Small finishing shops paint housings, trim and fittings by hand, in booths where solvent vapour is part of the air. They need a compact six-axis spray painting robot that they can order from a cell builder's catalogue, complete with its gun and the fittings that set and switch the paint. It competes in the middle of the market: cost matters, but it comes after safety in the vapour and an even coat.

The robot is of the pressurised type (IEC 60079-2) and stands upright on a stand inside the booth, close between racks. Overspray settles on it and is wiped off with solvent. Work runs in one or two shifts, and a fitter must be able to change a motor on site.

The cell already has a control cabinet outside the booth, a purge unit that gives clean air at 20 kPa through a 10 mm tube, paint and air hoses of 8 mm, and pilot tubes of 4 mm.

| Need | Target or limit |
|---|---|
| Yearly volume | 400 |
| Payload | 5 kg, its centre up to 50 mm beyond the tool face and 50 mm off its axis |
| Reach, shoulder axis to wrist centre | 727 mm |
| Speed | first three axes at least 300°/s, wrist axes at least 400°/s |
| Swing about the base | at least ±150° |
| Repeatability | ±0.1 mm |
| Arm width at shoulder and elbow, without hoses | at most 280 mm |
| Mass with paint kit | at most 75 kg |
| Supply | 200 V, 1 kVA |
| Purge before power | at least 5 air changes within 6 min |
| Stand | four M12 bolts on a 224 mm square |
| Tool face | ISO 9409-1-31.5-4-M5 |

The designer's answer:

**What hangs on the shoulder**

The worst static case is the arm stretched out level. I split the reach into a 330 mm lower arm and a forearm whose wrist centre lies 390 mm forward of the elbow and 75 mm above it: 330 + √(390² + 75²) = 727 mm. The 75 mm lets the wrist's leads enter the forearm above the elbow's barrel, which has a radius of 66.

My mass estimates are 12.7 kg for the lower arm, 9.2 for the elbow with its paint fittings, 5.6 for the forearm and 2.7 for wrist and gun. With levers of 0.165, 0.33, 0.58 and 0.77 m, and the 5 kg payload at 0.862 m, the shoulder must hold about 145 N m. The same sum gives 51 N m at the elbow. Roll and bend need about 8 N m each, and the tool axis 2.5.

At 300°/s and more, with ±0.1 mm to hold, I want gears without backlash, so all six axes get strain wave reducers. The motors are 200 V servos with brakes, turning 6,000 rpm at most. A total ratio of 100 gives 360°/s. At half that motor speed 750 W is 2.39 N m, and 2.39 × 100 × 0.75 = 179 N m, so a 750 W motor suits the shoulder. The elbow gets 400 W at 80:1, the wrist axes 100 W each.

| Axis | Needed, N m | Rated / peak, N m | Speed, °/s |
|---|---|---|---|
| Turret | no gravity | 99 / 281 | 350 |
| Shoulder | 145 | 178 / 433 | 350 |
| Elbow | 51 | 76 / 178 | 400 |
| Roll | 8 | 17 / 44 | 450 |
| Bend | 8 | 15 / 30 | 450 |
| Tool | 2.5 | 7 / 23 | 720 |

The stretched arm has about 8.5 kg m² about the turret's axis, so 281 N m brings it to speed in about 0.2 s.

**Two cheeks, and a way through for the leads**

A one-sided lower arm would be lighter. But when the turret accelerates, its 281 N m would tilt the shoulder reducer's own roller bearing, and the leads would need a hollow reducer with the motor set beside it. I use two cheeks joined by a hollow bridge. Roller bearing and opposite ball bearing then stand 133 mm apart and share the moment as 2.1 kN each. The ball bearing sits on a hollow stub, and the leads leave through that.

Motor and reducer lie in line inside the barrel. The motor's body fits in a Ø99 circle and passes the 100 mm bearing bore, so a fitter draws it out through the right cheek with the arm in place. Over both covers the arm is 2 × (104 + 0.85 + 21) = 252 mm wide.

The reducer drives the left cheek through a steel hub. Twelve M5 screws at 6 kN hold 12 × 6 × 0.15 × 55.5 = 599 N m by friction, above the 433 N m peak. The elbow repeats the layout a size smaller.

A turret motor on the axis would be simplest, but the leads would have to wind round outside the purged room. I set it 67.3 mm to the side, with a 2:1 belt to a hollow 50:1 reducer, and the harness climbs through a 28 mm sleeve. Roll works likewise, with a 15 mm sleeve. At shoulder and elbow a free loop under the right cover takes up the swing by bending. Every link that they pass grips the leads, so no joint works a plug.

For the wrist I weigh three motors behind the elbow, driving through nested tubes, against two motors in the forearm. The two cost 0.65 × 9.81 × (0.597 + 0.535) = 7 N m at the shoulder, a twentieth of its load, and they save the tubes. Bend is driven by a belt on one side of the fork. The tool axis has its belt on the other side, then a cross shaft and a mitre pair.

**Keeping the vapour out**

All rooms that hold motors or leads form one pressurised space, with a lip seal at each joint and a gasket under each cover. FKM, the usual rubber for both, stands hydrocarbon solvents but swells in ketones and esters, and overspray carries these. So the shaft seals have PTFE lips, and the gaskets, whose edges lie bare, are cut from soft expanded PTFE; wear and leakage are to be tested. The seals' rims are still FKM, so ketones and esters must be kept off them when the arm is wiped. Overspray still brings these, and the O-rings are FKM too. So both must change to a resistant rubber such as FFKM, unless the buyer can rule such solvents out. Two tubes carry air to the front of the forearm's motor room and to the left arm cover, and it sweeps back to a 2 kPa exhaust valve in the base. A pressure switch and a flow switch prove the purge. At 45 L/min, five minutes move 225 L through an estimated 20 L. Paint and air stay in outside hoses. Shelf, valve stand and gun bracket are bare metal, and a wire bonds the gun to the shelf.

**Making 400 a year**

Cutting the turret from solid would start with a block of about 216 × 216 × 293 mm, or 37 kg, for a link of about 12 kg with its drive. Dies for hollow links like these would not pay at 400. So base, turret, lower arm, elbow housing, forearm and their curved covers are A356 sand castings, heat treated to T6 and then milled. This asks for draft, even walls and 3 mm of stock on machined faces. The lower arm's bridge is cored to 7.5 mm throughout.

Smaller pieces that place bearings or gears, such as the elbow's nose, the wrist body and the stubs, are milled or turned from 6061 or C45. Flat plates are laser cut. Motors, reducers, bearings, seals, belts, plugs, gun and valves are bought.

**Stops**

The turret must turn almost all round and still stop. A steel tooth on the base meets a dog that slides in the turret between two polyurethane bars, which puts the stop at ±171.4°, just outside the ±170° range. At full speed the arm brings about 160 J. A bar of 145 N/mm then gives 47 mm and pushes back with 6.8 kN. That is a quarter of its length, so it needs a test. A motor that still pushes would add 281 × 47 / 93 = 142 J, which the bar isn't sized for: the safety board must cut it off first, or stronger bars are needed. Shoulder and elbow have buffers that meet cast horns.

**Building and servicing it**

The deck goes on the base, and the turret with its reducer on the deck; belt and motor follow from below. The lower arm is lowered over the turret's barrel, its hub is bolted, the motor enters through the other cheek, and the stub is bolted last, when its bearing has centred it. The elbow follows in the same way. The forearm is built on the bench with its wrist and bolted on in a sling. Leads, covers, leak test and paint kit come last. The turret and roll belts can be changed without drawing a contact, but for the roll belt the forearm must come off.

**Where it stands against the brief**

- Payload: every axis holds it on the estimated masses. Strength and stiffness of the castings, and the motors' heat in their closed rooms, are to be tested.
- Reach: met, 727 mm.
- Speed: the ratios give at least 350°/s on the first three axes and 450°/s at the wrist. But lifting the full payload at full stretch at 300°/s takes 145 × 5.24 / 0.75 = 1.0 kW from the shoulder's 750 W motor, which is a short overload and is to be tested. Bend and tool axes use the motors' full 6,000 rpm and have nothing in reserve.
- Swing: met by drive and stops, ±170° against ±150°. Whether the outside hoses have slack enough at both ends is to be tested.
- Repeatability: to be tested, and with it the evenness of the coat.
- Width: met, 252 mm of the 280 allowed.
- Mass: met by estimate, 64.4 kg with the kit, under the 75 kg limit; to be weighed.
- Supply: 200 V met. The motors add up to 2.2 kW, so 1 kVA relies on their not working hard together; to be tested. It is missed in short peaks: the lift above takes 1.0 kW from the shoulder's motor alone, and a turret start at peak torque ends at 281 × 6.11 / 0.75 = 2.3 kW, both before losses. Can the buyer's supply bear that, or may the controller soften such starts and slow such lifts below 300°/s?
- Purge: 11 changes in 5 min by calculation. Volume, leaks, the flow into the far ends of the forearm's belt covers and approval to IEC 60079-2 are to be tested.
- Stand: met, four 14 mm holes for M12 on a 224 mm square.
- Room between racks: the hoses reach about 320 mm behind the elbow's axis, so the swing must be checked on the buyer's layout.
- Tool face: met in its sizes: screws, pin hole and the 20 mm centre bore follow the standard. The gearbox's screws sit behind that bore, and a flange of 11 mm would leave room for only 20 − 5.5 = 14.5 mm between their heads. So the flange is 16 mm thick, and the bore, 6 mm deep, ends 1 mm in front of the heads. The heads span 20 + 5.5 = 25.5 mm and go in through six notches, which leave six lands of 4.4 mm of the bore's wall, so whether it still centres a tool well is to be tested.
- Motor change on site: the shoulder and elbow motors come out with the arm propped and the joint locked, but the harness shares their way out and must be cleared from it first, which is to be tried. The bend and tool motors come out behind the forearm's covers, the roll motor through the elbow's hatch. The turret's comes out through the floor, which needs a stand that is open below, or the robot lifted off; the buyer must say which is possible.
- Life in one or two shifts: not shown. The hours of reducers, bearings and belts are to be calculated, and the leads' bending and twisting tested.
- Volume: the processes suit 400 a year. Price: not costed, which must be done before release.

Some weak spots stay open. The shoulder and elbow buffers bear the drives' peak torque, and an arm sinking against its short-circuited motor, but not a free fall or a hit at full speed. The safety board's position limits must brake these axes first, and the earlier the faster they turn: from 350°/s the stretched arm runs on for 8.5 × 6.11² / (2 × (433 − 145)) = 0.55 rad, or 32°, plus what the board's reaction time adds. They must be safety-rated and independent of the motion control. If they fall short, buffers and horns must grow to take the full blow.

With its motor a joint also loses its brake, and the forearm would fall with up to 51 N m. So shoulder and elbow each have an M6 lock screw in the right cheek, under the cover. With the lower arm upright and the forearm level, the fitter turns it 11 mm in, to the bottom of a hole in the barrel's end. At the elbow it then bears 51 / 0.0575 = 0.89 kN, which bends it to about 500 N/mm², a third of what its hardened steel bears. It must be backed out and sealed again before the drives are switched on. How a joint with a dead motor is brought to that pose, on its prop and with the brake freed, is to be tried. The hoisting plates must come off before the arm works low over the sides. The forearm's rims are fed through a narrow way as they freeze, so the first castings need checking for voids.

The release of the model that follows waits for the costing, a test of the safety board's limits and the buyer's answers on supply, solvents, stand and racks.

design.py (build123d, millimetres) builds the pieces and their assembly, and ends with product, the parts list, where each made piece names the folder of its shop programs. Its other words: bodies: what moves as one, the first standing still; joins: how the copies of a body hold; joints: a tree, each at 0 in the pose drawn; couples: gears, screws, belts and cables; cables: drawn only; order: each copy with the way it comes from, and how far; show: about six seconds of the product at work; stands: false if it is held, hung or bolted down; mounted: what a wall, door or bench holds; part_of: the larger machine; yearly: how many are made in a year; spec: the ratings, loads, sizes and flows of such a product; drives: what moves each axis; tools: tool points with their payload; unit: two parts of one bought reducer or screw. Part 1 of 5:

FILE: design.py
"""Six-axis spray painting robot: 5 kg payload, 727 mm reach, pressurised, with its gun and paint kit."""

import math
from functools import cache
from typing import NamedTuple

from build123d import *


# Each link has its own frame: X forward, Y to the robot's left, Z up.


class Ring(NamedTuple):
    """A bolt circle."""
    pcd: float
    count: int
    screw: int
    start: float = 0

    @property
    def spots(self):
        return [polar(self.pcd / 2, self.start + k * 360 / self.count) for k in range(self.count)]


class Holes(NamedTuple):
    """Like holes that go in from a plane. Kinds: clear, ream, tap (blind) and tap through. Sink: a counterbore's diameter and depth. Fine: a fine thread's pitch."""
    plane: Plane
    spots: list
    d: float
    depth: float
    kind: str = "clear"
    sink: tuple = ()
    fine: float = 0

    @property
    def pitch(self):
        return self.fine or PITCH[self.d]


class DowelSlot(NamedTuple):
    """A slot, H7 across, that goes in from a plane. It points toward the dowel or pilot that places its piece, so its own dowel only clocks the piece."""
    plane: Plane
    spot: tuple
    toward: tuple
    depth: float

    @property
    def mouth(self):
        return Plane(self.plane.location * Pos(*self.spot) * Rot(0, 0, bearing_of(self.spot, self.toward)))


class Seat(NamedTuple):
    """A stepped bore that goes in from a plane. Steps: (diameter, depth, lead-in chamfer), the widest first."""
    plane: Plane
    steps: list


class Mark(NamedTuple):
    """A zero mark: a round flute in a rim, its bottom at this radius and angle in the plane."""
    plane: Plane
    radius: float
    angle: float
    depth: float


class Hatch(NamedTuple):
    """A hand hole and its lid."""
    plane: Plane
    size: tuple
    window: tuple
    spots: list


class Plug(NamedTuple):
    """A keyed, latching cable plug. Size: the height and width of its nose."""
    name: str
    size: tuple
    nose: float
    body: float


class Belt(NamedTuple):
    """A toothed belt's profile. Cord: from the pulley's rim out to the pitch line."""
    pitch: float
    width: float
    back: float
    cord: float
    groove: float


class Pulley(NamedTuple):
    """A timing pulley, with a set screw on its key or, without a key, on each of the shaft's two flats."""
    belt: Belt
    teeth: int
    bore: float
    flanged: bool
    hub: float = 0
    key: float = 2
    screw: int = 3

    @property
    def screw_angles(self):
        return (0,) if self.key else FLAT_ANGLES


class Motor(NamedTuple):
    """An AC servo motor. Pairs are diameter and length."""
    watts: int
    square: float
    flange: float
    length: float
    pilot: float
    bolts: Ring
    shaft: tuple
    key: tuple
    brake: tuple
    encoder: tuple
    grams: int
    plug: Plug
    sockets: tuple  # the mouths of the power socket and the encoder's: across the flank, and back from the mounting face
    facing: tuple
    seal: tuple = ()
    flank: float = 0  # of the sockets, in degrees from +Y


class CupReducer(NamedTuple):
    """A strain wave unit with a cup flexspline. Pairs are diameter and height above the flange's input face."""
    flange: tuple
    bearing: tuple
    output: tuple
    spigot: tuple
    cup: tuple
    bolts: Ring
    output_bolts: Ring
    thread: float
    pilot: float
    ratio: int
    grams: tuple  # circular spline, rollers, flexspline, wave generator
    snout: tuple = ()  # the housing of the input shaft's bearings, on units that have their own shaft
    shaft: tuple = ()
    motor_bolts: Ring = None  # tapped in the input face, on units that run on the motor's shaft


class HollowReducer(NamedTuple):
    """A strain wave unit with a hollow input shaft. Pairs are diameter and height above the small end."""
    body: tuple
    flange: tuple
    shaft: tuple
    bore: float
    cam: float
    bolts: Ring
    output_bolts: Ring
    thread: float
    ratio: int
    grams: tuple  # circular spline, rollers, flexspline, wave generator


class Pivot(NamedTuple):
    """Shoulder or elbow: a barrel with its motor and reducer, carried between the lower arm's cheeks on a drive hub and a hollow stub."""
    motor: Motor
    unit: CupReducer
    ledge: float  # bore of the ledge that the reducer is bolted to; it centres the motor flange
    bearing: tuple
    seal: tuple
    plug: float  # bore in the left cheek; the right one has the seal's
    bore: float  # of the stub
    post: float  # from the motor's brake to the harness clamp

    @property
    def unit_y(self):
        return OUTPUT_Y - self.unit.output[1]

    @property
    def bearing_y(self):
        return BARREL_HALF - self.seal[2] - 1 - self.bearing[2]

    @property
    def hub_bolts(self):
        return Ring(self.plug + 11, 12, 5, 15)

    @property
    def stub_bolts(self):
        return Ring(self.seal[0] + 9, 8, 4, 22.5)

    @property
    def hub_d(self):
        return self.hub_bolts.pcd + 10

    @property
    def stub_d(self):
        return self.stub_bolts.pcd + 8

    @property
    def brake_y(self):
        return self.unit_y - MOTOR_FLANGE_T - self.motor.length - self.motor.brake[1]


def polar(radius, angle, centre=(0, 0)):
    return centre[0] + radius * math.cos(math.radians(angle)), centre[1] + radius * math.sin(math.radians(angle))


def bearing_of(start, end):
    return math.degrees(math.atan2(end[1] - start[1], end[0] - start[0])) % 360


def corners(u, v, centre=(0, 0)):
    return [(centre[0] + a * u, centre[1] + b * v) for a, b in ((1, 1), (-1, 1), (-1, -1), (1, -1))]


def flipped(spots):
    return [(u, -v) for u, v in spots]


def up(z, x=0, y=0):
    return Plane((x, y, z), (1, 0, 0), (0, 0, 1))


def down(z, x=0, y=0):
    return Plane((x, y, z), (1, 0, 0), (0, 0, -1))


def left(y, x=0, z=0):
    return Plane((x, y, z), (1, 0, 0), (0, 1, 0))


def right(y, x=0, z=0):
    return Plane((x, -y, z), (1, 0, 0), (0, -1, 0))


def front(x, z=0, y=0):
    return Plane((x, y, z), (0, 1, 0), (1, 0, 0))


def back(x, z=0, y=0):
    return Plane((x, y, z), (0, -1, 0), (-1, 0, 0))


def radial(angle, radius, z):
    return Plane(Rot(0, 0, angle) * front(radius, z).location)


# Axes: S turret, L shoulder, U elbow, R roll, B bend, T flange
SHOULDER_Z = 450
ARM_LENGTH = 330
ROLL_Z = 75
WRIST_X = 390
FLANGE_X = 85
POSE = {"S": 0, "L": 0, "U": 0, "R": 10, "B": 0, "T": -25}
RANGE = {"S": (-170, 170), "L": (-80, 120), "U": (-70, 90), "R": (-190, 190), "B": (-135, 135), "T": (-360, 360)}
SPEED = {"S": 350, "L": 350, "U": 400, "R": 450, "B": 450, "T": 720}

# Shop practice
DRAFT = 1.2
SLOPE = math.tan(math.radians(DRAFT))
POCKET_DRAFT = 2
STOCK = 3
WALL = 6
FILLET = 4
LEAD_IN = 0.5
PLAY = 0.06  # off a spigot's diameter
SLIP = 0.03  # a bearing's play in its H7 seat and on its journal, drawn off the inner of the two; a press fit would pinch rings so thin
GASKET = GASKET_GAP = 0.85  # a soft sheet, 1 thick when free, drawn as squeezed
PITCH, FITTING_PITCH = {3: 0.5, 4: 0.7, 5: 0.8, 6: 1, 8: 1.25, 10: 1.5, 12: 1.75}, 1  # air fittings are M10 x 1
CLEAR = {3: 3.4, 4: 4.5, 5: 5.5, 6: 6.6, 8: 9, 10: 11, 12: 14}
CAP_HEAD = {3: (5.5, 2.5), 4: (7, 3), 5: (8.5, 4), 6: (10, 5), 8: (13, 6), 10: (16, 8), 12: (18, 10)}  # ISO 4762: head, key
BUTTON_HEAD = {3: (5.7, 2), 4: (7.6, 2.5), 5: (9.5, 3), 10: (17.5, 6)}  # ISO 7380
SINK = {3: 6, 4: 8, 5: 10, 6: 11}
DOWEL, DOWEL_SEAT = (5, 12), 4.98  # ISO 2338 m6, and the reamed hole that holds it
DOWEL_TRAVEL = 1  # a dowel's room along its slot
MARK_D = 6
RING_STEP = (1.4, 0.77)  # width and depth of an O-ring's step, in cords

# Bought drives; the motors are the short kind that is sold for robots
LARGE_PLUG = Plug("power plug, 6 poles in a row at 3.81 pitch, 250 V 13 A", (6, 25), 7, 12)
SMALL_PLUG = Plug("power plug, 6 poles in a row at 3.0 pitch, 250 V 8 A", (4.5, 20), 7, 9)
ENCODER_PLUG = Plug("shielded encoder plug, 2 x 4 poles at 2.0 pitch, 50 V 1 A", (7, 10), 7, 9)  # too high for a power socket; its own is too narrow for a power plug
MOTOR_750 = Motor(750, 80, 8, 55, 70, Ring(90, 4, 5, 45), (19, 30), (6, 24), (62, 27), (40, 18), 2700, LARGE_PLUG, ((-5, 34), (-5, 15)), (-1, 0, 0), (25, 35, 5))
MOTOR_400 = Motor(400, 60, 7, 55, 50, Ring(70, 4, 4, 45), (14, 30), (5, 24), (56, 27), (40, 18), 1600, SMALL_PLUG, ((5, 22), (5, 38.5)), (1, 0, 0), (20, 30, 5))
MOTOR_100 = Motor(100, 40, 6, 48, 30, Ring(46, 2, 4, 45), (8, 18), (2, 10), (38, 25), (34, 15), 650, SMALL_PLUG, ((-5, 36.5), (-5, 53)), (-1, 0, 0))
ROLL_MOTOR = MOTOR_100._replace(sockets=((8, MOTOR_100.length), (-8.5, MOTOR_100.length)), facing=(0, 0, -1), flank=90)
S_UNIT = HollowReducer((110, 30), (140, 50), (46, -32), 34, 78, Ring(98, 12, 5, 15), Ring(128, 12, 5, 15), 10, 50, (1400, 70, 1100, 630))
R_UNIT = HollowReducer((60, 18), (80, 34), (25, -32), 19, 40, Ring(52, 8, 3, 22.5), Ring(72, 8, 3, 22.5), 9, 50, (280, 24, 360, 150))
L_UNIT = CupReducer((138, 12), (113, 52), (78, 57), (90, -3), (81, 38), Ring(125, 12, 6, 15), Ring(55, 8, 10, 22.5), 17, 26, 100, (1900, 60, 830, 410), motor_bolts=Ring(100, 4, 5))  # size 32, long cup
U_UNIT = CupReducer((107, 10), (86, 41), (58, 46), (68, -3), (62, 30), Ring(96, 10, 5, 18), Ring(42, 8, 8, 22.5), 12, 20, 80, (900, 30, 350, 220), motor_bolts=Ring(76, 4, 4))  # size 25, long cup
B_UNIT = CupReducer((74, 4), (62, 23.5), (44, 26.5), (62, 0), (43, 18), Ring(68, 8, 3), Ring(26, 6, 4), 7, 12, 80, (380, 5, 110, 65), (22, 0), (8, -14))  # size 17, short cup; the belt runs between its screws
T_UNIT = CupReducer((68, 5), (50, 11), (36, 13), (50, -16), (35, 4), Ring(60, 6, 3, 30), Ring(20, 6, 3, 30), 7, 12, 50, (310, 5, 80, 60), (22, -35), (8, -48))
MOTOR_CORNER, MOTOR_EDGES, ROTOR_COLLAR, WAVE_WEB, SMALL_KEY = 4.5, (1, 3), 4, 3, (2, 8)

# Base
FOOT_HALF, FOOT_HEIGHT, FOOT_CORNER, FOOT_DATUM = 129, 20, 14, 127
ANCHOR_PITCH, ANCHOR_PAD, ANCHOR_Z, ANCHOR_ROUND = 224, 99, 16, 5
DRUM_R, DRUM_TOP, COLLAR_R, BASE_TOP = 126, 202, 110, 231
BASE_WALL, BASE_FLOOR, BASE_LIP = 8, 22, 212
PLATE_SIZE, PLATE_CORNER, PLATE_T = (178, 146), 12, 3
PLATE_X, PLATE_Z = 8, 133
SIDE_FACE, REAR_FACE, FRAME = 138, -158, 16
BOSS_SIZE, BOSS_CORNER = (190, 162), 18
WINDOW_SIZE, WINDOW_CORNER = (146, 114), 26
PLATE_SPOTS = [(81, 0), (81, 55), (0, 65), (-81, 55), (-81, 0), (-81, -55), (0, -65), (81, -55)]
PAD_Z = 214  # seats of the hoisting plates
HOIST_SPOTS, HOIST_CLEAR_R = [(-58, 124), (74, 124)], 124
EYE_X, EYE_Y, EYE_Z = -138, 66, 209
BOTTOM_OPENING, BOTTOM_PLATE_D, BOTTOM_PLATE_T, BOTTOM_RECESS = 210, 238, 3, 7
BOTTOM_BOLTS = Ring(224, 16, 4)
BASE_PLUG = right(90, -129, 130)
BASE_EAR, EAR_SIZE = down(16, -91), (16, 8)  # an earth screw's ear: width and thickness

# S drive
DECK_BOTTOM, DECK_FLANGE_T, DECK_TOP = 200, 12, 254
DECK_SPIGOT, DECK_PLAY, DECK_D, DECK_BORE = 172, 0.2, 199, 56
DECK_BOLTS = Ring(185, 8, 6, 22.5)
S_UNIT_Z = 213
S_SEAL = (140, 160, 13)
S_BELT, S_TEETH, S_CENTRES = Belt(5, 15, 1.7, 0.57, 1.55), (24, 48), 67.3  # a belt of 320
S_PULLEY_WEB, S_PULLEY_HUB, S_PULLEY_BOLTS = 5, 7, Ring(40, 6, 3)
S_BELT_Z = S_UNIT_Z + S_UNIT.shaft[1] - S_PULLEY_WEB
S_MOTOR_Z = S_BELT_Z - S_PULLEY_HUB - ROTOR_COLLAR
CASE_ENDS, CASE_WIDTH, CASE_CHANNEL, CASE_HEIGHT, CASE_FLOOR, CASE_STEP_X, CASE_GRIP = (-54, 90), 116, 86, 37, 8, 22, 20
CASE_Z = DECK_BOTTOM - CASE_HEIGHT
CASE_WALL_Y = (CASE_WIDTH + CASE_CHANNEL) / 4
CASE_SPOTS, CASE_DOWELS = corners(51, CASE_WALL_Y, (9, 0)), [(-26, CASE_WALL_Y), (46, -CASE_WALL_Y)]
S_PLATE_T, S_PLATE_SPOTS = 8, corners(23, CASE_WALL_Y, (-7.5, 0))  # from the motor's axis
S_PLATE_OUTLINE = [(42, 37, 8), (25, 61, 4), (-42, 61, 4)]
S_SLEEVE, SLEEVE_FLANGE_T = (32, 28, 108, 44), 3  # outside, bore, length, flange
SLEEVE_BOLTS = Ring(38, 2, 3, 90)
DECK_RING, HUB_RING, SPIGOT_RING, PILOT_CORD = (167, 3, 4), (3, 1.8, 2.5), (1.6, 1, 1.3), 1.5  # O-rings: bore (or how much under the seat's), cord, groove width
DECK_RING_Z, HUB_RING_Z, SPIGOT_RING_Z = 22, 14, -1.5

# S stop. 1.4 degrees past either end of the range a tooth on the base meets a dog, which slides in a groove of the turret between two
# polyurethane bars of 145 N/mm. The loaded arm's 160 J at full speed squeeze a bar by 47 mm, with 6.8 kN; it then fills 83% of its length of the groove.
# The keeper closes the groove under both bars, and is open only where the dog's tooth runs.
STOP_TOOTH_R, STOP_TOOTH_ANGLE, STOP_TOOTH_Z = (86, 97), 4.3, (245, 254)  # the dog's lower end, which passes over the block's screw heads, and the block's upper end
STOP_FOOT, STOP_FOOT_ROUND, STOP_SPOTS = (12, 44, 7), 4, [(-92, 15), (-92, -15)]
GROOVE_R, GROOVE_ANGLE, GROOVE_DEPTH, GROOVE_ROUND, DOG_ANGLE, DOG_PLAY = (81, 100), 153, 17, 5.5, 38, 0.2
STOP_PAD = (14, 14)
KEEPER_R, KEEPER_T, KEEPER_SINK, KEEPER_SPOTS = (70.5, 100.5), 5, 2.3, [polar(76.5, angle) for angle in range(-150, 151, 20)]
KEEPER_NOTCH_R, KEEPER_NOTCH_ANGLE = 85, 36

# Turret
SKIRT_R, SKIRT_BOTTOM, SKIRT_TOP = 108, 233, 268
DOME = [(93, 299), (52, 322)]
NECK_HALF, NECK_REAR, NECK_FRONT = 61, -69, [(87, 280), (58, 440)]
NECK_ROUND, NECK_CROWN = (32, 10), (8, -2)  # front and back
NECK_RIB, NECK_RIB_AT = (30, 110, 8), (-6, 345)  # on the left flank: width, height and how far it stands out
SHOULDER_R, BARREL_HALF = 76, 80
TURRET_SEAT, TURRET_SEAT_D, TURRET_THROAT, TURRET_FLOOR = 260, 203, 108, 282
HATCH_T, HATCH_CORNER, HATCH_DEPTH = 4, 10, 14
TURRET_HATCH = Hatch(back(-74, 362), (96, 84), (68, 60), corners(41, 36) + [(41, 0), (0, 36), (-41, 0), (0, -36)])
PLUG_TILT, PLUG_AT, PLUG_BOSS, PLUG_SEAT, PLUG_WASHER = 55, (-12, -99, 294), 22, 16, (6.4, 12, 1.6)

# Shoulder and elbow joints
L_PIVOT = Pivot(MOTOR_750, L_UNIT, 112, (100, 125, 13), (105, 125, 8), 100, 94, 25)  # bearing 6820
U_PIVOT = Pivot(MOTOR_400, U_UNIT, 86, (80, 100, 10), (85, 100, 7), 84, 74, 35)  # bearing 6816
OUTPUT_Y, LEDGE_T, MOTOR_FLANGE_T = 81, 10, 17
HUB_T, HUB_WEB, HUB_THREAD, FILLER, FILLER_WASHER = 6, 10, 11.5, 12, (13, 24, 2.5)
STUB_T, STUB_PLAY = 4, 0.2  # a stub is centred by its bearing, and then bolted
LINER_WALL, LINER_PLAY, LINER_RIM = 1.5, 0.3, (2.5, 2.5)  # the rim's width, and how far it stands out of the stub

# Lower arm
ARM_END_R = (77, 69)  # at shoulder and elbow
ARM_BACK_R, ARM_FRONT_R = 315, 215
CHEEK_IN, CHEEK_FLOOR, HUB_Y, CHEEK_OUT, CHEEK_ROUND, ARM_RIM = 82, 89, 98, 104, 3, 14
BRIDGE_BAND, BRIDGE_INSET, BRIDGE_CORNER = [(60, 134), (60, 202), (-160, 232), (-160, 46)], 9.5, 24  # set in to leave room for its fillets
BRIDGE_WALL = 7.5  # cored, and even from cheek to cheek
ARM_COVER_T, ARM_COVER_WALL, ARM_COVER_ROUND, ARM_COVER_GRIP = 21, 4.5, 15, 7
ARM_SCREW_INSET = 7.5
LOCKS, LOCK_DEPTH, LOCK_BOSS = {"L": (67.9, 320), "U": (57.5, 10)}, 8, 11  # radius and angle of each joint's lock screw, which meets its hole in the barrel's right end at zero
LUGS, LUG_R = [(57, 71), (78, 340)], 9
BUFFER, STOP_MARGIN = (22, 13), 1  # on the lugs' inner side; it meets a horn so many degrees past either end of the range
HORN_ROOT, HORN_SADDLE, HORN_RIB = 54, (60, 78.5), (18, 52)  # the turret's rear horn; its saddle's radius and crest, its rib's drop and length

# Elbow housing and R drive
ELBOW_R, ELBOW_HALF, ELBOW_FRONT, ELBOW_TOP = 66, 52, 66, 140
ELBOW_EDGE, ELBOW_CHIN, ELBOW_TILT = 18, 21, 12
# The whole back of the housing is its hatch. All plugs face it, and a straight driver reaches the R motor's bridge on both sides of the motor.
ELBOW_HATCH = Hatch(Plane(Rot(0, ELBOW_TILT, 0) * back(-69, 62).location), (102, 131), (78, 109), corners(45, 44) + [(45, 0), (-45, 0)])
LID_T, LID_FLANK, LID_WEDGE, LID_BEVEL, LID_CORNER, LID_ROUND, LID_WALL, LID_GRIP = 16, 8.5, 5, 9, 6, 7, 4.5, 5
ELBOW_WINDOW_Z, LID_HOLLOW_AT = 78.5, 4
ELBOW_PAD_DEPTH, ELBOW_PAD, PANEL_SPOTS, ELBOW_EARTH = 34, (13, 10), [(-30, -3), (-30, 11)], (30, 11)  # pads inside the hatch
NOSE_WINDOW, NOSE_WINDOW_Z, NOSE_WINDOW_CORNER, NOSE_SPIGOT, NOSE_PLAY = (68, 92), 87, 10, 6, 0.2
NOSE_D, NOSE_END, NOSE_FLANGE_T, NOSE_EDGE, NOSE_BROW = 100, 105, 11, 1, 8
NOSE_SPOTS, NOSE_PLUG_X = corners(41.5, 46, (0, 3)), 87
NOSE_DOWELS, NOSE_DOWEL_DEPTH = [(43, 34), (-43, -30)], 8
SHELF_Z, SHELF_PADS, SHELF_PITCH = 144, (-24, 36), 44
R_UNIT_X, R_SEAL, R_SLEEVE = 74, (80, 95, 8), (18, 15, 71, 30)
R_MOTOR_X, R_PLATE_T, R_PLATE_LEGS, R_PLATE_FOOT = 35, 6, (19, 23), 4  # a bridge that leads the motor's heat into the nose
R_PLATE_OUTLINE, R_PLATE_SPOTS = [(21, 18.5, 3), (14, 31, 3)], corners(9, 27)

# Belts: 3M, 9 wide
WRIST_BELT = Belt(3, 9, 1.2, 0.38, 0.95)
SMALL_PULLEY, R_TEETH, PULLEY_MARGIN, PULLEY_FLANGE, PULLEY_LIFT, R_PULLEY_HUB = 22, (26, 40), 2, 1.5, 5, 7
FLAT, FLAT_ANGLES = (0.5, 8), (0, 90)  # depth and length, on the R reducer's thin hollow shaft
R_CENTRES, B_CENTRES, T_CENTRES = 33.8, 123, 184.5  # belts of 168, 312 and 435
MOTOR_PLATE, MOTOR_PLATE_T = (44, 73), 4
MOTOR_PLATE_SPOTS, SLOT_TRAVEL = corners(12, 30), 3

# Forearm
FOREARM_START, FOREARM_REAR, FOREARM_R, FOREARM_CORNER, FOREARM_NECK = 106, 124, 51, 20, 94
FORK_IN, FORK_FLOOR, FOREARM_HALF, FOREARM_RIM, FOREARM_WALL = 40, 46, 52, 13, 5.5
FORK_ROOT = [(284, 54), (324, 8)]
FOREARM_WINDOW, FOREARM_WINDOW_X = (146, 47), 219
FOREARM_GUSSET = 6  # in the motor room's rear corners, where the neck feeds the rims as the casting freezes
LONG_COVER_T, LONG_COVER_FLANK, LONG_COVER_FLAT, LONG_COVER_WALL, LONG_COVER_GRIP = 16, 4, 32, 3.5, 5
LONG_COVER_CREASE = (13, 9.5)  # inset and height
LONG_SCREW_X, LONG_SCREW_R = (142, 234, 326), 44

# Wrist
WRIST_R, WRIST_HALF, WRIST_SHOULDER, WRIST_FRONT, WRIST_NOSE_D, CAP_END = 42, 38.5, 38, 56, 76, 74
WRIST_NECK, CAP_GRIP = (66, 10), 10
WRIST_PLUG = up(40, 2, 12)
WRIST_BEARING, WRIST_SEAL, WRIST_BEARING_Y, WRIST_WEB_Y = (35, 47, 7), (35, 47, 5), 25.5, 17  # 6807
SHAFT_BEARING, T_SEAL = (8, 16, 5), (40, 50, 5)  # 688
CROSS_SHAFT_D, CROSS_SHAFT_ENDS = 8, (8, 64)
MITRE_TEETH, MITRE_FACE, MITRE_HUB, MITRE_BACK, MITRE_SCREW = 20, 4, 16, 20, 16  # module 1
TOOL_FLANGE_D, TOOL_FLANGE_T, TOOL_BORE, TOOL_PIN = 40, 16, 20, 5  # ISO 9409-1-31.5-4-M5; the centre is H7
TOOL_BOLTS, T_DOWEL = Ring(31.5, 4, 5, 45), [(-13, 0)]

# Paint kit
ADAPTER_D, ADAPTER_T = 66, 12
GUN_BAR, GUN_BAR_Z = (124, 36, 10), -22
GUN_BAR_SPOTS, GUN_SPOTS = [(8, GUN_BAR_Z), (-8, GUN_BAR_Z)], [(92, 0), (122, 0)]
GUN_AXIS_Z, GUN_TIP = 14, 162
SHELF_X, SHELF_WIDTH, SHELF_T = (-235, 60), 104, 6
SHELF_EARTH, GUN_EARTH = (-190, 45), left(GUN_BAR[1] / 2, 107, -9.5)  # the ends of the gun's bonding wire
KIT_Z = SHELF_Z + SHELF_T
REGULATOR_X, REGULATOR_Y, REGULATOR_Z, REGULATOR_FOOT, REGULATOR_OUTLET = 0, 28, 213, 16, 42
STAND_X, STAND_Y, STAND_SIZE, STAND_BEND = -95, 12, (60, 50, 148), 9
CLAMP_AT, CLAMP_SIZE, HOSE_D, PILOT_D = (-220, 26), (14, 48, 20), 8, 4
GUN_PORT_PITCH, HOSE_TIE_AT, HOSE_TIE_WIDTH, HOSE_TIE_T = 10, 2, 12, 1  # the tie lies behind the gun's ports
HOSE_LANES = {"paint": (4.5, HOSE_D), "air": (-4.5, HOSE_D), "paint pilot": (11.5, PILOT_D), "trigger pilot": (-11.5, PILOT_D)}
VALVE_BLOCK, VALVE_Z, VALVE_PITCH = (110, 34, 36), 284, 66
HOIST_OUTLINE, HOIST_T, HOIST_EYES = [(112, 108), (112, 190), (92, 285), (-96, 285), (-96, 108)], 8, [(80, 236), (-54, 245)]

# Connector plate
CONNECTOR_T = 10  # deep enough for blind screw holes, which let no air by
POWER_SOCKET, SIGNAL_SOCKET = (-34, 24), (30, 24)
RECEPTACLE_D, RECEPTACLE_FLANGE, RECEPTACLE_PITCH, RECEPTACLE_END = 41, (46, 46, 3), 38.1, 24  # MIL-DTL-38999 series III, shell 25, through-bulkhead
INSERT_D, INSERT_Z, COUPLING_NUT, COUPLING_THREAD, BACKSHELL = 33, 8, (48, 20), (10, 2.54), (38, 19)  # the thread's length and pitch
FITTING_STUD, POST_STUD, AIR_BORE = 8, 6, 7
PURGE_INLET, RELIEF_VALVE, PRESSURE_SWITCH = (17, 26, 26, CONNECTOR_T + FITTING_STUD), (17, 30, 30, CONNECTOR_T + FITTING_STUD), (26, 30, 12, CONNECTOR_T)  # body, length, passage, stud
PURGE_MANIFOLD, FLOW_SWITCH, MANIFOLD_OUTLETS = (18, 22), (22, 40), [(4, 0), (-4, 0)]  # body, length
AIR_PORTS = {"inlet": (-56, -14), "relief": (-54, -38), "switch": (54, -30)}
EARTH_INSIDE, EARTH_OUTSIDE, EARTH_WASHER, LOCK_WASHER = (-64, 2), (66, -4), (5.3, 10, 1), (5.3, 10, 0.6)
TERMINAL_T, TERMINAL_BARREL, TERMINAL_REACH = 0.8, (6, 4), 13
BOARD_SIZE, BOARD_T, BOARD_AT, BOARD_POST = (70, 40), 1.6, (-2, -30), 10
BOARD_SPOTS, BOARD_PLUG, HOLDER_SPOTS = corners(30, 15), (13, -12.5), [(-23.25, 6), (23.25, -6)]

# Harness
S_LANE_R, R_LANE_R, EARTH_D = 10, 5, 2.5
LEADS = {  # diameter, place in the turret's sleeve, place in the roll sleeve
    "L power": (6.5, (-3.6, 8.5)), "L encoder": (4.5, (2.6, 9)), "arm earth": (EARTH_D, (-12, 0)), "U power": (6, (-6.8, 1.4)), "U encoder": (4.5, (-1.8, -1.5)),
    "B power": (4.5, polar(S_LANE_R, 200), polar(R_LANE_R, -38)), "T power": (4.5, polar(S_LANE_R, 228), polar(R_LANE_R, -105)),
    "T encoder": (4.5, polar(S_LANE_R, 256), polar(R_LANE_R, 38)), "B encoder": (4.5, polar(S_LANE_R, 284), polar(R_LANE_R, 105)),
    "R encoder": (4.5, polar(S_LANE_R, 312)), "R power": (4.5, polar(S_LANE_R, 340)),
    "purge tube": (6, (3.6, 0.6), polar(R_LANE_R - 0.6, 180)), "cover tube": (6, (9.8, 2.4)),
}
BUNDLE = {  # in the lower arm: place across the clamps, layer, and angle on the U motor's brake
    "arm earth": (-14, 0, None), "U power": (-9.5, 0, 131), "U encoder": (-4, 0, 121), "elbow earth": (0.4, 0, 61), "purge tube": (5.5, 0, 52), "cover tube": (12, 0, None),
    **{name: (4.7 * (k - 2.5), 1, 90 - 8.8 * (k - 2.5)) for k, name in enumerate(name for name in LEADS if name[0] in "RBT")},
}
HARNESS_CLAMP, HARNESS_CLAMP_EAR, HARNESS_CLAMP_SPOTS = (58, 10, 19), (9.5, 14.5), [(24, 0), (-24, 0)]
BUNDLE_SIZE, BUNDLE_LIFT, BUNDLE_LAYERS = (31, 10.6), 5, (3, 8.3)
ARM_CLAMP_AT, ARM_EARTH_X = (-40, ARM_LENGTH / 2), -108
LOOP, LOOP_R = [(0, 0), (0, 29), (-86, 52), (-86, 112), (ARM_CLAMP_AT[0], 144), ARM_CLAMP_AT], 30  # the middle line of a free loop, from the joint's axis
HARNESS_PLATE_Y, HARNESS_PLATE_T, HARNESS_PLATE_WIDTH, HARNESS_PLATE_SPOTS, HARNESS_BOSS = 97, 3, 16, [(-55, 82), (-55, 224)], 16
BASE_CLIP, TURRET_CLIP, FOREARM_CLIP, CLIP_WIDTH = (27, 105, 6), (27, 50, 6), (13, 40, 4), 10  # bore, stand-off, thread
BASE_CLIP_X, FOREARM_CLIP_AT, FOREARM_EARTH = -45, (190, 32), (165, 31)
WRIST_PLUGS = {  # and their places on the panel in the elbow
    "power": (Plug("power plug, 2 x 7 poles at 3.0 pitch, 250 V 8 A", (7.5, 23), 7, 9), (-4, -14)),
    "encoder": (Plug("shielded encoder plug, 3 x 6 poles at 2.0 pitch, 50 V 1 A", (9, 14), 7, 9), (-4, -1)),
}
PANEL_OUTLINE, PANEL_T = [(13, -22), (13, 7.5), (-19, 7.5), (-24, 17), (-36, 17), (-36, -9), (-24, -9), (-20, -22)], 1.5
PANEL_SOCKET, SOCKET_WALL, LATCH = (3, 18), 1, (0.5, 3, 2.5)  # a socket's height over the panel and its length; a barb's height, width and length


# Features that many pieces share

def broken(points):
    """A section's corners, with each (r, z, chamfer) replaced by the two ends of its chamfer."""
    out = []
    for before, point, after in zip(points[-1:] + points[:-1], points, points[1:] + points[:1]):
        if len(point) == 2 or not point[2]:
            out.append(tuple(point[:2]))
            continue
        for other in (before, after):
            share = point[2] / math.dist(point[:2], other[:2])
            out.append((point[0] + (other[0] - point[0]) * share, point[1] + (other[1] - point[1]) * share))
    return out


def outline(points, plane=Plane.XY):
    """A polygon; a corner given as (u, v, radius) is rounded."""
    turning = sum(a[0] * b[1] - a[1] * b[0] for a, b in zip(points, points[1:] + points[:1]))
    with BuildSketch(plane) as sketch:
        Polygon(*[p[:2] for p in (points if turning > 0 else points[::-1])], align=None)
        for u, v, radius in (p for p in points if len(p) == 3):
            fillet(sketch.vertices().sort_by_distance((u, v, 0))[0], radius)
    return sketch.sketch


def rounded(size, radius, plane=Plane.XY):
    with BuildSketch(plane) as sketch:
        RectangleRounded(*size, radius)
    return sketch.sketch


def discs(d, plane=Plane.XY, spots=((0, 0),)):
    with BuildSketch(plane) as sketch:
        with Locations(*spots):
            Circle(d / 2)
    return sketch.sketch


def hexagon(across_flats, plane=Plane.XY):
    with BuildSketch(plane) as sketch:
        RegularPolygon(across_flats / 2, 6, major_radius=False)
    return sketch.sketch


def sector(radii, start, end, plane=Plane.XY, corner=0):
    """A piece of a ring between two angles."""
    with BuildSketch(plane) as sketch:
        with BuildLine():
            inner, outer = (ThreePointArc(*(polar(radius, angle) for angle in (start, (start + end) / 2, end)), mode=Mode.PRIVATE) for radius in radii)
            add([inner, outer])
            for k in (0, 1):
                Line(inner @ k, outer @ k)
        make_face()
        if corner:
            fillet(sketch.vertices(), corner)
    return sketch.sketch


def turned(section, plane=Plane.XY, mode=Mode.ADD):
    """Revolves a half section [(r, z), ...] about the plane's normal."""
    revolve(outline(broken(section), Plane(plane.origin, plane.x_dir, -plane.y_dir)), Axis(plane.origin, plane.z_dir), mode=mode)


def tube(bore, outside, start, end):
    return [(bore / 2, start), (outside / 2, start), (outside / 2, end), (bore / 2, end)]


def bore(seats):
    for seat in seats.values():
        section, top = [(0, 0)], 0
        for d, depth, lead_in in seat.steps:
            section += [(d / 2 + lead_in, -top)] + [(d / 2, -top - lead_in)] * bool(lead_in) + [(d / 2, -depth)]
            top = depth
        turned(section + [(0, -top)], seat.plane, Mode.SUBTRACT)


def drill(groups):
    for holes in groups.values():
        extrude(discs(holes.d, holes.plane, holes.spots), -holes.depth, mode=Mode.SUBTRACT)
        if holes.kind == "tap":
            extrude(discs(holes.d - holes.pitch, holes.plane, holes.spots), -holes.depth - 2 * holes.pitch, mode=Mode.SUBTRACT)
        if holes.sink:
            extrude(discs(holes.sink[0], holes.plane, holes.spots), -holes.sink[1], mode=Mode.SUBTRACT)


def dowel_slot_outline(inset=0.0, plane=Plane.XY):
    with BuildSketch(plane) as sketch:
        SlotCenterToCenter(DOWEL_TRAVEL, DOWEL[0] - 2 * inset)
    return sketch.sketch


def dowel_slots(slots):
    for slot in slots:
        extrude(dowel_slot_outline(0, slot.mouth), -slot.depth, mode=Mode.SUBTRACT)


def zero_marks(marks):
    for mark in marks:
        flute = Plane(mark.plane.location * Rot(0, 0, mark.angle) * Pos(mark.radius + MARK_D, 0))
        with BuildSketch(flute) as sketch:
            SlotOverall(2 * MARK_D, MARK_D)
        extrude(sketch.sketch, -mark.depth, mode=Mode.SUBTRACT)


def faced(plane, size, height=3 * STOCK):
    """Takes off all that stands above the plane within a rectangle."""
    extrude(outline(corners(size[0] / 2, size[1] / 2), plane), height, mode=Mode.SUBTRACT)


def ridged(plane, half):
    """Leaves machining stock on a face that crosses the parting, with draft both ways from Y = 0."""
    roof = [(-half, STOCK), (0, STOCK + half * SLOPE), (half, STOCK), (half, 4 * STOCK), (-half, 4 * STOCK)]
    extrude(outline(roof, Plane(plane.origin, (0, 1, 0), Vector(0, 1, 0).cross(plane.z_dir))), half, both=True, mode=Mode.SUBTRACT)


def rear_pad(size, radius, plane, depth):
    wide, high = size[0] / 2, size[1] / 2
    upper = [(wide, high, radius), (0, high + wide * SLOPE), (-wide, high, radius)]
    with BuildPart() as pad:
        extrude(outline(upper + [(u, -v, *r) for u, v, *r in upper[::-1]], plane.offset(-depth)), depth + 2 * STOCK)
        ridged(plane, wide + 1)
    return pad.part


def tapped(plane, ring, depth, kind="tap"):
    return Holes(plane, ring.spots, ring.screw, depth, kind)


def cleared(plane, ring, depth, sunk=0):
    return Holes(plane, ring.spots, CLEAR[ring.screw], depth, sink=(SINK[ring.screw], sunk) if sunk else ())


def plug_seat(plane, depth):
    return Seat(plane.offset(depth), [(PLUG_SEAT, depth, 0)])


def earth_hole(plane, depth, kind="tap through"):
    return Holes(plane, [(0, 0)], 5, depth, kind)


def hatch_pad(hatch):
    return hatch.size[0] + 2, hatch.size[1] + 2


def hatch_ears(hatch):
    """The faces of two ears behind a hand hole's left and lower edges, for the earth screw and the cable clip"""
    return [Plane(hatch.plane.location * Rot(0, 0, turn) * Pos(6 - size / 2, 0, -HATCH_DEPTH - 1)) for turn, size in zip((0, 90), hatch.window)]


def hatch_frame(hatch):
    """The metal that the core leaves behind a hatch."""
    with BuildPart() as frame:
        extrude(rounded(hatch_pad(hatch), 8, hatch.plane), -HATCH_DEPTH)
        for ear in hatch_ears(hatch):
            extrude(rounded((26, EAR_SIZE[0]), 5, Plane(ear.location * Pos(-6, 0, 2))), -EAR_SIZE[1] - 2)
    return frame.part


def hand_hole(hatch):
    faced(hatch.plane, (hatch.size[0] + 6, hatch.size[1] + 6), STOCK + 1.5)
    extrude(rounded(hatch.window, HATCH_CORNER, hatch.plane), -HATCH_DEPTH - 1, mode=Mode.SUBTRACT)


def barrel(radius, half):
    """The half section of a joint's barrel, with draft from its middle."""
    end = radius - half * SLOPE
    return [(0, -half), (end, -half, STOCK + 2), (radius, 0), (end, half, STOCK + 2), (0, half)]


def barrel_room(radius, pivot):
    """The half section of the core in a joint's barrel, with stock in the seats at both ends."""
    bearing, ledge, case, end = pivot.bearing[1] / 2 - STOCK, pivot.ledge / 2 - STOCK, pivot.unit.flange[0] / 2 - STOCK, BARREL_HALF + STOCK
    shoulder, seat = pivot.bearing_y, pivot.unit_y
    return [(0, -end), (bearing, -end), (bearing, -shoulder - STOCK), (bearing - STOCK, -shoulder - STOCK), (bearing - STOCK, WALL - shoulder),
            (radius, WALL - shoulder, FILLET), (radius, seat - LEDGE_T, FILLET), (ledge, seat - LEDGE_T), (ledge, seat + STOCK), (case, seat + STOCK), (case, end), (0, end)]


def reducer_wall(pivot, z):
    """The barrel's wall round the reducer, where it runs on inside the link."""
    with BuildPart() as wall:
        extrude(discs(pivot.unit.flange[0] + 2 * WALL + 2, left(pivot.unit_y - LEDGE_T, 0, z)), BARREL_HALF)
    return wall.part


def barrel_seats(pivot, z):
    """The two bores that place the joint's axis, bearing seat and ledge, are both finished from the right end."""
    seat, shoulder = BARREL_HALF - pivot.unit_y, BARREL_HALF - pivot.bearing_y
    return {
        "reducer room": Seat(left(BARREL_HALF, 0, z), [(pivot.unit.flange[0] + 0.6, seat, LEAD_IN)]),
        "ledge": Seat(left(pivot.unit_y, 0, z), [(pivot.ledge, LEDGE_T + 1, LEAD_IN)]),
        "bearing seat": Seat(right(BARREL_HALF, 0, z), [(pivot.bearing[1], shoulder, 1), (pivot.bearing[1] - 6, shoulder + WALL + 1, 0)]),
    }


def horn_outlines(axis, barrel_r, z):
    """The sides of the two horns on a barrel's left end, which the lower arm's buffer meets"""
    lug, centre = (LUGS[0], (0, 0)) if axis == "L" else (LUGS[1], (0, ARM_LENGTH))
    reach, face = math.dist(lug, centre), BUFFER[0] / 2
    side = [(barrel_r + 5, face, 12), (reach + 5, face, 2), (reach + 2, face + 11, 5), (barrel_r - 26, face + 38), (barrel_r - 6, face - 18)]
    outlines = []
    for end, beyond in zip(RANGE[axis], (1, -1)):
        angle = bearing_of(centre, lug) - end + beyond * STOP_MARGIN
        outlines.append([(*polar(v, angle + beyond * 90, polar(u, angle, (0, z))), *rest) for u, v, *rest in side])
    return outlines


def horn_section(side, root):
    return outline([(x, -z, *rest) for x, z, *rest in side], left(root))


def horn(side, root):
    with BuildPart() as part:
        extrude(horn_section(side, root), BARREL_HALF + STOCK - 1 - root, taper=DRAFT)
    return part.part


def braced_horn(side, root, z):
    """A horn on a saddle that thickens the barrel's wall, with a rib that runs down to the ledge."""
    angle, (radius, crest), (drop, length) = bearing_of((0, z), side[0]), HORN_SADDLE, HORN_RIB
    saddle = discs(2 * radius, left(root, *polar(crest - radius, angle, (0, z))))
    dx, dz = polar(-drop, angle)
    with BuildPart() as part:
        section = saddle.fuse(horn_section(side, root))
        extrude(section, BARREL_HALF + STOCK - 1 - root, taper=DRAFT)
        extrude(section, math.hypot(drop, length), dir=Vector(dx, -length, dz).normalized())
    return part.part


# Base: a sand casting parted at Y = 0

BASE_FACES = {"left": left(SIDE_FACE, PLATE_X, PLATE_Z), "right": right(SIDE_FACE, PLATE_X, PLATE_Z), "rear": back(REAR_FACE, PLATE_Z)}
BASE_SEATS = {
    "deck seat": Seat(up(BASE_TOP), [(DECK_SPIGOT, BASE_TOP - BASE_LIP + 1, 1)]),
    "bottom recess": Seat(down(0), [(BOTTOM_PLATE_D + 2, BOTTOM_RECESS, 0)]),
    "earth seat": Seat(BASE_EAR.offset(STOCK), [(26, STOCK, 0)]),
    "plug seat": plug_seat(BASE_PLUG, STOCK),
    **{f"{side} eye seat": Seat(up(EYE_Z + 5, EYE_X, y), [(22, 5, 0)]) for side, y in (("left", EYE_Y), ("right", -EYE_Y))},
}
BASE_HOLES = {
    **{f"{side} plate": Holes(plane, PLATE_SPOTS, 5, 10, "tap") for side, plane in BASE_FACES.items()},
    "deck": tapped(up(BASE_TOP), DECK_BOLTS, 12),
    "hoisting plates": Holes(up(PAD_Z), HOIST_SPOTS + flipped(HOIST_SPOTS), 8, 17, "tap"),
    "eye bolts": Holes(up(EYE_Z), [(EYE_X, EYE_Y), (EYE_X, -EYE_Y)], 8, 15, "tap"),
    "bottom plate": tapped(down(BOTTOM_RECESS), BOTTOM_BOLTS, 9),
    "anchors": Holes(down(0), corners(ANCHOR_PITCH / 2, ANCHOR_PITCH / 2), CLEAR[12], FOOT_HEIGHT),
    "stop block": Holes(up(BASE_TOP), STOP_SPOTS, 6, 14.5, "tap"),
    "earth": earth_hole(BASE_EAR, EAR_SIZE[1]),
    "plug": Holes(BASE_PLUG, [(0, 0)], 6, BASE_WALL, "tap through"),
}
BASE_MARKS = [Mark(up(BASE_TOP), SKIRT_R - 0.5, 180, 4)]


@cache
def base_skin():
    with BuildPart() as foot:
        extrude(outline(corners(FOOT_HALF + STOCK / 2, FOOT_HEIGHT / 2 + STOCK, (STOCK / 2, FOOT_HEIGHT / 2 - STOCK)), Plane.XZ), FOOT_HALF - 1, both=True, taper=DRAFT)
        fillet([e for e in foot.edges() if min(abs(e.center().X), abs(e.center().Y)) > ANCHOR_PAD], FOOT_CORNER)
    with BuildPart() as skin:
        revolve(outline([(0, 10), (DRUM_R, 10), (DRUM_R, DRUM_TOP + 8, 16), (COLLAR_R, DRUM_TOP + 20, 10), (COLLAR_R, BASE_TOP + 2 * STOCK), (0, BASE_TOP + 2 * STOCK)], Plane.XZ), Axis.Z)
        ridged(up(BASE_TOP), COLLAR_R + 1)
        extrude(rounded(BOSS_SIZE, BOSS_CORNER, right(0, PLATE_X, PLATE_Z)), SIDE_FACE + STOCK, both=True, taper=DRAFT)
        fillet(skin.edges(Select.NEW), 2 * FILLET)
        add(rear_pad((PLATE_SIZE[0] + 6, PLATE_SIZE[1] + 8), PLATE_CORNER + 3, BASE_FACES["rear"], -REAR_FACE))
        fillet(skin.edges(Select.NEW), FILLET)
        add(foot.part)
        for x, _ in HOIST_SPOTS:
            extrude(rounded((32, 30), 6, right(0, x, PAD_Z - 9)), SIDE_FACE - 2, both=True, taper=DRAFT)
    return skin.part


@cache
def base_room():
    inner = (BOSS_SIZE[0] - 2 * BASE_WALL - 4, BOSS_SIZE[1] - 2 * BASE_WALL - 4)
    with BuildPart() as room:
        extrude(rounded(inner, 10, right(0, PLATE_X, PLATE_Z)), SIDE_FACE - FRAME, both=True)
        extrude(rounded((inner[0] - 2, inner[1] - 2), 10, back(0, PLATE_Z)), -REAR_FACE - FRAME)
        for x, y in HOIST_SPOTS + flipped(HOIST_SPOTS) + BASE_HOLES["eye bolts"].spots:  # bosses for the threads
            extrude(discs(22, up(PAD_Z, x, y)), -28, mode=Mode.SUBTRACT)
        inside, opening = DRUM_R - BASE_WALL, DECK_SPIGOT / 2 - STOCK
        turned([(0, -2 * STOCK), (BOTTOM_OPENING / 2, -2 * STOCK), (BOTTOM_OPENING / 2, BASE_FLOOR), (inside, BASE_FLOOR, FILLET), (inside, BASE_LIP, 14),
                (opening, BASE_LIP), (opening, BASE_TOP + 3 * STOCK), (0, BASE_TOP + 3 * STOCK)])
        for plane in BASE_FACES.values():
            extrude(rounded(WINDOW_SIZE, WINDOW_CORNER, plane.offset(STOCK)), -FRAME - STOCK - 1)
        extrude(rounded((32, EAR_SIZE[0]), 6, Plane(BASE_EAR.location * Pos(-8, 0, 2))), -EAR_SIZE[1] - 2, mode=Mode.SUBTRACT)
    return room.part


def make_base():
    with BuildPart() as base:
        add(base_skin())
        add(base_room(), mode=Mode.SUBTRACT)
        faced(down(0), (3 * FOOT_HALF, 3 * FOOT_HALF))
        faced(front(FOOT_DATUM), (3 * FOOT_HALF, 3 * FOOT_HEIGHT))  # the edge that the robot is aligned by
        faced(up(BASE_TOP), (3 * COLLAR_R, 3 * COLLAR_R))
        for plane in BASE_FACES.values():
            faced(plane, (BOSS_SIZE[0] + 10, BOSS_SIZE[1] + 10))
        turned(tube(2 * HOIST_CLEAR_R - 2, 3 * DRUM_R, PAD_Z, BASE_TOP), mode=Mode.SUBTRACT)
        for side in (left, right):  # seats of the anchor bolts
            for end in (1, -1):
                extrude(rounded((48, 20), ANCHOR_ROUND, side(ANCHOR_PAD, end * (ANCHOR_PAD + 24 - ANCHOR_ROUND), ANCHOR_Z + 10)), 40, mode=Mode.SUBTRACT)
        bore(BASE_SEATS)
        drill(BASE_HOLES)
        zero_marks(BASE_MARKS)
    return base.part


# Turret: a sand casting parted at Y = 0

PLUG_PLANE = Plane(PLUG_AT, (1, 0, 0), (0, *polar(1, 90 + PLUG_TILT)))
TURRET_SEATS = {
    **barrel_seats(L_PIVOT, SHOULDER_Z),
    "S reducer pilot": Seat(down(TURRET_SEAT), [(S_UNIT.flange[0], S_UNIT_Z + S_UNIT.flange[1] - TURRET_SEAT, LEAD_IN)]),
    "plug seat": plug_seat(PLUG_PLANE, STOCK),
}

TURRET_HOLES = {
    "L reducer": tapped(left(L_PIVOT.unit_y, 0, SHOULDER_Z), L_UNIT.bolts, LEDGE_T, "tap through"),
    "S reducer": tapped(down(S_UNIT_Z + S_UNIT.flange[1]), S_UNIT.output_bolts, 11.5),
    "hatch": Holes(TURRET_HATCH.plane, TURRET_HATCH.spots, 4, 8.5, "tap"),
    "plug": Holes(PLUG_PLANE, [(0, 0)], 6, 12, "tap through"),
    "keeper": Holes(down(TURRET_SEAT), KEEPER_SPOTS, 4, 10.5, "tap"),
    "lock": Holes(right(BARREL_HALF, 0, SHOULDER_Z), [polar(*LOCKS["L"])], CLEAR[6], LOCK_DEPTH),
    "earth": earth_hole(hatch_ears(TURRET_HATCH)[0], EAR_SIZE[1]),
    "clip": Holes(hatch_ears(TURRET_HATCH)[1], [(0, 0)], TURRET_CLIP[2], EAR_SIZE[1], "tap through"),
}
TURRET_MARKS = [Mark(down(SKIRT_BOTTOM), SKIRT_R - 1.5, 180, 6), Mark(right(BARREL_HALF, 0, SHOULDER_Z), SHOULDER_R - 3, 240, 7)]
TURRET_HORNS = horn_outlines("L", SHOULDER_R, SHOULDER_Z)


def neck_section(x, z, inset):
    """Front and back are crowned, which gives them their draft."""
    half, rear, nose = NECK_HALF - inset, NECK_REAR + inset, x - inset
    with BuildSketch(up(z)) as sketch:
        with BuildLine():
            ends = [ThreePointArc((tip - crown, half), (tip, 0), (tip - crown, -half)) for tip, crown in zip((nose, rear), NECK_CROWN)]
            for k in (0, 1):
                Line(ends[0] @ k, ends[1] @ k)
        make_face()
        for side, radius in zip((-1, 0), NECK_ROUND):
            fillet(sketch.vertices().group_by(Axis.X)[side], radius - inset)
    return sketch.sketch


def neck(inset):
    with BuildPart() as part:
        loft([neck_section(x, z, inset) for x, z in NECK_FRONT], ruled=True)
    return part.part


def neck_rib():
    with BuildPart() as rib:
        extrude(rounded(NECK_RIB[:2], 2 * FILLET, left(NECK_HALF - 1, *NECK_RIB_AT)), NECK_RIB[2] + 1, taper=10)
        fillet(rib.edges().group_by(Axis.Y)[-1], FILLET)
    return rib.part


@cache
def turret_skin():
    with BuildPart() as skin:
        with BuildSketch(Plane.XZ):
            with BuildLine():
                Polyline(DOME[1], (0, DOME[1][1]), (0, SKIRT_BOTTOM - 2 * STOCK), (SKIRT_R, SKIRT_BOTTOM - 2 * STOCK), (SKIRT_R, SKIRT_TOP))
                ThreePointArc((SKIRT_R, SKIRT_TOP), *DOME)
            make_face()
        revolve(axis=Axis.Z)
        ridged(down(SKIRT_BOTTOM), SKIRT_R + 1)
        add(neck(0))
        fillet(skin.edges(Select.NEW), 2 * FILLET)
        turned(barrel(SHOULDER_R, BARREL_HALF + STOCK), left(0, 0, SHOULDER_Z))
        fillet(skin.edges(Select.NEW), 2 * FILLET)
        add(rear_pad(hatch_pad(TURRET_HATCH), 8, TURRET_HATCH.plane, 11))
        add(neck_rib())
        add(braced_horn(TURRET_HORNS[0], HORN_ROOT, SHOULDER_Z))
        add(horn(TURRET_HORNS[1], NECK_HALF - 1))
        turned([(0, -14), (PLUG_BOSS / 2 + 15, -14), (PLUG_BOSS / 2, 1), (0, 1)], PLUG_PLANE)
        fillet(skin.edges(Select.NEW), 2 * FILLET)
    return skin.part


@cache
def turret_room():
    inside = SKIRT_R - WALL
    with BuildPart() as room:
        turned([(0, SKIRT_BOTTOM - 3 * STOCK), (inside, SKIRT_BOTTOM - 3 * STOCK), (inside, TURRET_SEAT - STOCK), (TURRET_THROAT / 2, TURRET_SEAT - STOCK),
                (TURRET_THROAT / 2, TURRET_FLOOR, FILLET), (97.5, TURRET_FLOOR), (88, 295), (71, 309), (50, 316), (0, 316)])
        add(neck(WALL).split(up(TURRET_FLOOR)))
        add(reducer_wall(L_PIVOT, SHOULDER_Z), mode=Mode.SUBTRACT)
        turned(barrel_room(SHOULDER_R - WALL - 1, L_PIVOT), left(0, 0, SHOULDER_Z))
        add(hatch_frame(TURRET_HATCH), mode=Mode.SUBTRACT)
        extrude(sector((GROOVE_R[0] + STOCK, GROOVE_R[1] - STOCK), 2 - GROOVE_ANGLE, GROOVE_ANGLE - 2, up(TURRET_SEAT - STOCK), FILLET), GROOVE_DEPTH)
        extrude(discs(22, PLUG_PLANE), -9, mode=Mode.SUBTRACT)
    return room.part


def stop_groove(plane=Plane.XY):
    return sector(GROOVE_R, -GROOVE_ANGLE, GROOVE_ANGLE, plane, GROOVE_ROUND)


def make_turret():
    with BuildPart() as turret:
        add(turret_skin())
        add(turret_room(), mode=Mode.SUBTRACT)
        faced(down(SKIRT_BOTTOM), (3 * SKIRT_R, 3 * SKIRT_R))
        extrude(discs(TURRET_SEAT_D, down(TURRET_SEAT)), STOCK + 1, mode=Mode.SUBTRACT)
        extrude(stop_groove(up(TURRET_SEAT - STOCK)), STOCK + GROOVE_DEPTH, mode=Mode.SUBTRACT)
        for side in (left, right):
            faced(side(BARREL_HALF, 0, SHOULDER_Z), (3 * SHOULDER_R, 3 * SHOULDER_R))
        hand_hole(TURRET_HATCH)
        bore(TURRET_SEATS)
        drill(TURRET_HOLES)
        zero_marks(TURRET_MARKS)
    return turret.part


# Lower arm: two crescent cheeks and a hollow bridge, one sand casting

def arc_centre(from_shoulder, from_elbow):
    z = (from_shoulder ** 2 - from_elbow ** 2 + ARM_LENGTH ** 2) / (2 * ARM_LENGTH)
    return math.sqrt(from_shoulder ** 2 - z ** 2), z


ARM_ENDS = [(0, 0), (0, ARM_LENGTH)]
BACK_CENTRE = arc_centre(*(ARM_BACK_R - r for r in ARM_END_R))
FRONT_CENTRE = arc_centre(*(ARM_FRONT_R + r for r in ARM_END_R))
ARM_COVER_SPOTS = [
    *(polar(ARM_END_R[0] - ARM_SCREW_INSET, a) for a in (206, 277, 16)),
    *(polar(ARM_FRONT_R + ARM_SCREW_INSET, a, FRONT_CENTRE) for a in (197, 173, 149)),
    *(polar(ARM_END_R[1] - ARM_SCREW_INSET, a, ARM_ENDS[1]) for a in (46, 130)),
    *(polar(ARM_BACK_R - ARM_SCREW_INSET, a, BACK_CENTRE) for a in (151, 168, 185, 202)),
]
ARM_SIDES = {"left": left, "right": right}
ARM_PIVOTS = {"shoulder": (L_PIVOT, 0), "elbow": (U_PIVOT, ARM_LENGTH)}


def between_bolts(pivot):
    """The places of a drive hub's dowels."""
    return Ring(pivot.hub_bolts.pcd, 2, 5).spots


ARM_SEATS = {
    f"{name} {joint} seat": Seat(ARM_SIDES[name](HUB_Y + STOCK + 1, 0, z), [(flange + 1, STOCK + 1, 0), (seat, HUB_Y + STOCK + 2 - CHEEK_IN, LEAD_IN)])
    for joint, (pivot, z) in ARM_PIVOTS.items() for name, flange, seat in (("left", pivot.hub_d, pivot.plug), ("right", pivot.stub_d, pivot.seal[0]))
}
ARM_BOSSES = {f"harness boss {k + 1}": Seat(right(HARNESS_PLATE_Y + STOCK + 1, *spot), [(HARNESS_BOSS + 2, STOCK + 1, 0)]) for k, spot in enumerate(HARNESS_PLATE_SPOTS)}
ARM_HOLES = {
    **{f"{joint} hub": tapped(left(HUB_Y, 0, z), pivot.hub_bolts, HUB_THREAD) for joint, (pivot, z) in ARM_PIVOTS.items()},
    **{f"{joint} dowels": Holes(left(HUB_Y, 0, z), between_bolts(pivot), DOWEL_SEAT, 7, "ream") for joint, (pivot, z) in ARM_PIVOTS.items()},
    **{f"{joint} stub": tapped(right(HUB_Y, 0, z), pivot.stub_bolts, HUB_THREAD) for joint, (pivot, z) in ARM_PIVOTS.items()},
    "left cover": Holes(left(CHEEK_OUT), flipped(ARM_COVER_SPOTS), 5, 10, "tap"),
    "right cover": Holes(right(CHEEK_OUT), ARM_COVER_SPOTS, 5, 10, "tap"),
    "buffers": Holes(left(CHEEK_OUT), flipped(LUGS), 10.5, CHEEK_OUT - CHEEK_IN),
    "harness plate": Holes(right(HARNESS_PLATE_Y), HARNESS_PLATE_SPOTS, 5, 8.5, "tap"),
    "locks": Holes(right(CHEEK_OUT), [polar(*LOCKS["L"]), polar(*LOCKS["U"], ARM_ENDS[1])], 6, CHEEK_OUT - CHEEK_IN, "tap through"),
}
ARM_MARKS = [Mark(right(CHEEK_OUT, *end), radius - 1.2, angle, CHEEK_OUT - CHEEK_IN + 0.5) for end, radius, angle in zip(ARM_ENDS, ARM_END_R, (240, 90))]


def crescent(inset=0.0, plane=Plane.XY):
    rear = [polar(ARM_BACK_R - inset, a, BACK_CENTRE) for a in (bearing_of(BACK_CENTRE, ARM_ENDS[0]), 180, bearing_of(BACK_CENTRE, ARM_ENDS[1]))]
    hollow = [polar(ARM_FRONT_R + inset, a, FRONT_CENTRE) for a in (bearing_of(FRONT_CENTRE, ARM_ENDS[0]), 180, bearing_of(FRONT_CENTRE, ARM_ENDS[1]))]
    with BuildSketch(plane) as sketch:
        with BuildLine():
            ThreePointArc(rear[0], (0, inset - ARM_END_R[0]), hollow[0])
            ThreePointArc(*hollow)
            ThreePointArc(hollow[2], (0, ARM_LENGTH + ARM_END_R[1] - inset), rear[2])
            ThreePointArc(*rear[::-1])
        make_face()
    return sketch.sketch


def bridge(inset):
    with BuildSketch(Plane.XZ) as sketch:
        add(crescent(BRIDGE_INSET + inset))
        add(outline([(x, z + way * inset) for (x, z), way in zip(BRIDGE_BAND, (1, -1, -1, 1))]), mode=Mode.INTERSECT)
        fillet(sketch.vertices(), BRIDGE_CORNER - inset)
    return sketch.sketch


@cache
def arm_skin():
    with BuildPart() as skin:
        extrude(crescent(-0.5, right(CHEEK_IN)), CHEEK_OUT + STOCK - CHEEK_IN, taper=DRAFT)
        fillet(skin.edges().group_by(Axis.Y)[-1], CHEEK_ROUND)
        mirror(about=Plane.XZ)
        extrude(bridge(0), CHEEK_IN, both=True)
        fillet([e for face in skin.faces().filter_by(Plane.XZ) for wire in face.inner_wires() for e in wire.edges()], BRIDGE_INSET - CHEEK_ROUND)
        for x, z in LUGS:
            extrude(rounded((3.4 * LUG_R, 2 * LUG_R), 7, left(CHEEK_IN, x - 0.7 * LUG_R, z)), CHEEK_OUT + STOCK - CHEEK_IN, taper=DRAFT)
    return skin.part


@cache
def arm_room():
    with BuildPart() as room:
        extrude(crescent(ARM_RIM, right(-CHEEK_OUT - STOCK)), CHEEK_OUT + STOCK - CHEEK_FLOOR, taper=POCKET_DRAFT)
        fillet(room.edges().group_by(Axis.Y)[0], FILLET)
        for (pivot, z), radius in zip(ARM_PIVOTS.values(), ARM_END_R):
            extrude(discs(2 * radius - ARM_RIM, left(CHEEK_FLOOR - 1, 0, z)), HUB_Y + STOCK + 1 - CHEEK_FLOOR, taper=20, mode=Mode.SUBTRACT)
            extrude(discs(pivot.plug - 2 * STOCK, right(-CHEEK_OUT, 0, z)), CHEEK_OUT - CHEEK_IN, taper=POCKET_DRAFT)
        mirror(about=Plane.XZ)
        extrude(discs(HARNESS_BOSS, right(CHEEK_FLOOR - 1), HARNESS_PLATE_SPOTS), HARNESS_PLATE_Y + STOCK + 1 - CHEEK_FLOOR, taper=5, mode=Mode.SUBTRACT)
        extrude(discs(LOCK_BOSS, right(CHEEK_FLOOR - 1), ARM_HOLES["locks"].spots[1:]), CHEEK_OUT + STOCK + 2 - CHEEK_FLOOR, taper=POCKET_DRAFT, mode=Mode.SUBTRACT)  # the elbow's lies partly inside the rim
        extrude(bridge(BRIDGE_WALL), HUB_Y, both=True)
    return room.part


def make_lower_arm():
    with BuildPart() as arm:
        add(arm_skin())
        add(arm_room(), mode=Mode.SUBTRACT)
        for side in (left, right):
            faced(side(CHEEK_OUT, 0, ARM_LENGTH / 2), (ARM_LENGTH, 2 * ARM_LENGTH))
        bore(ARM_SEATS | ARM_BOSSES)
        drill(ARM_HOLES)
        zero_marks(ARM_MARKS)
    return arm.part


def arm_cover_holes(spots):
    return {"screws": Holes(up(ARM_COVER_T), spots, CLEAR[5], ARM_COVER_T, sink=(SINK[5], ARM_COVER_T - ARM_COVER_GRIP))}
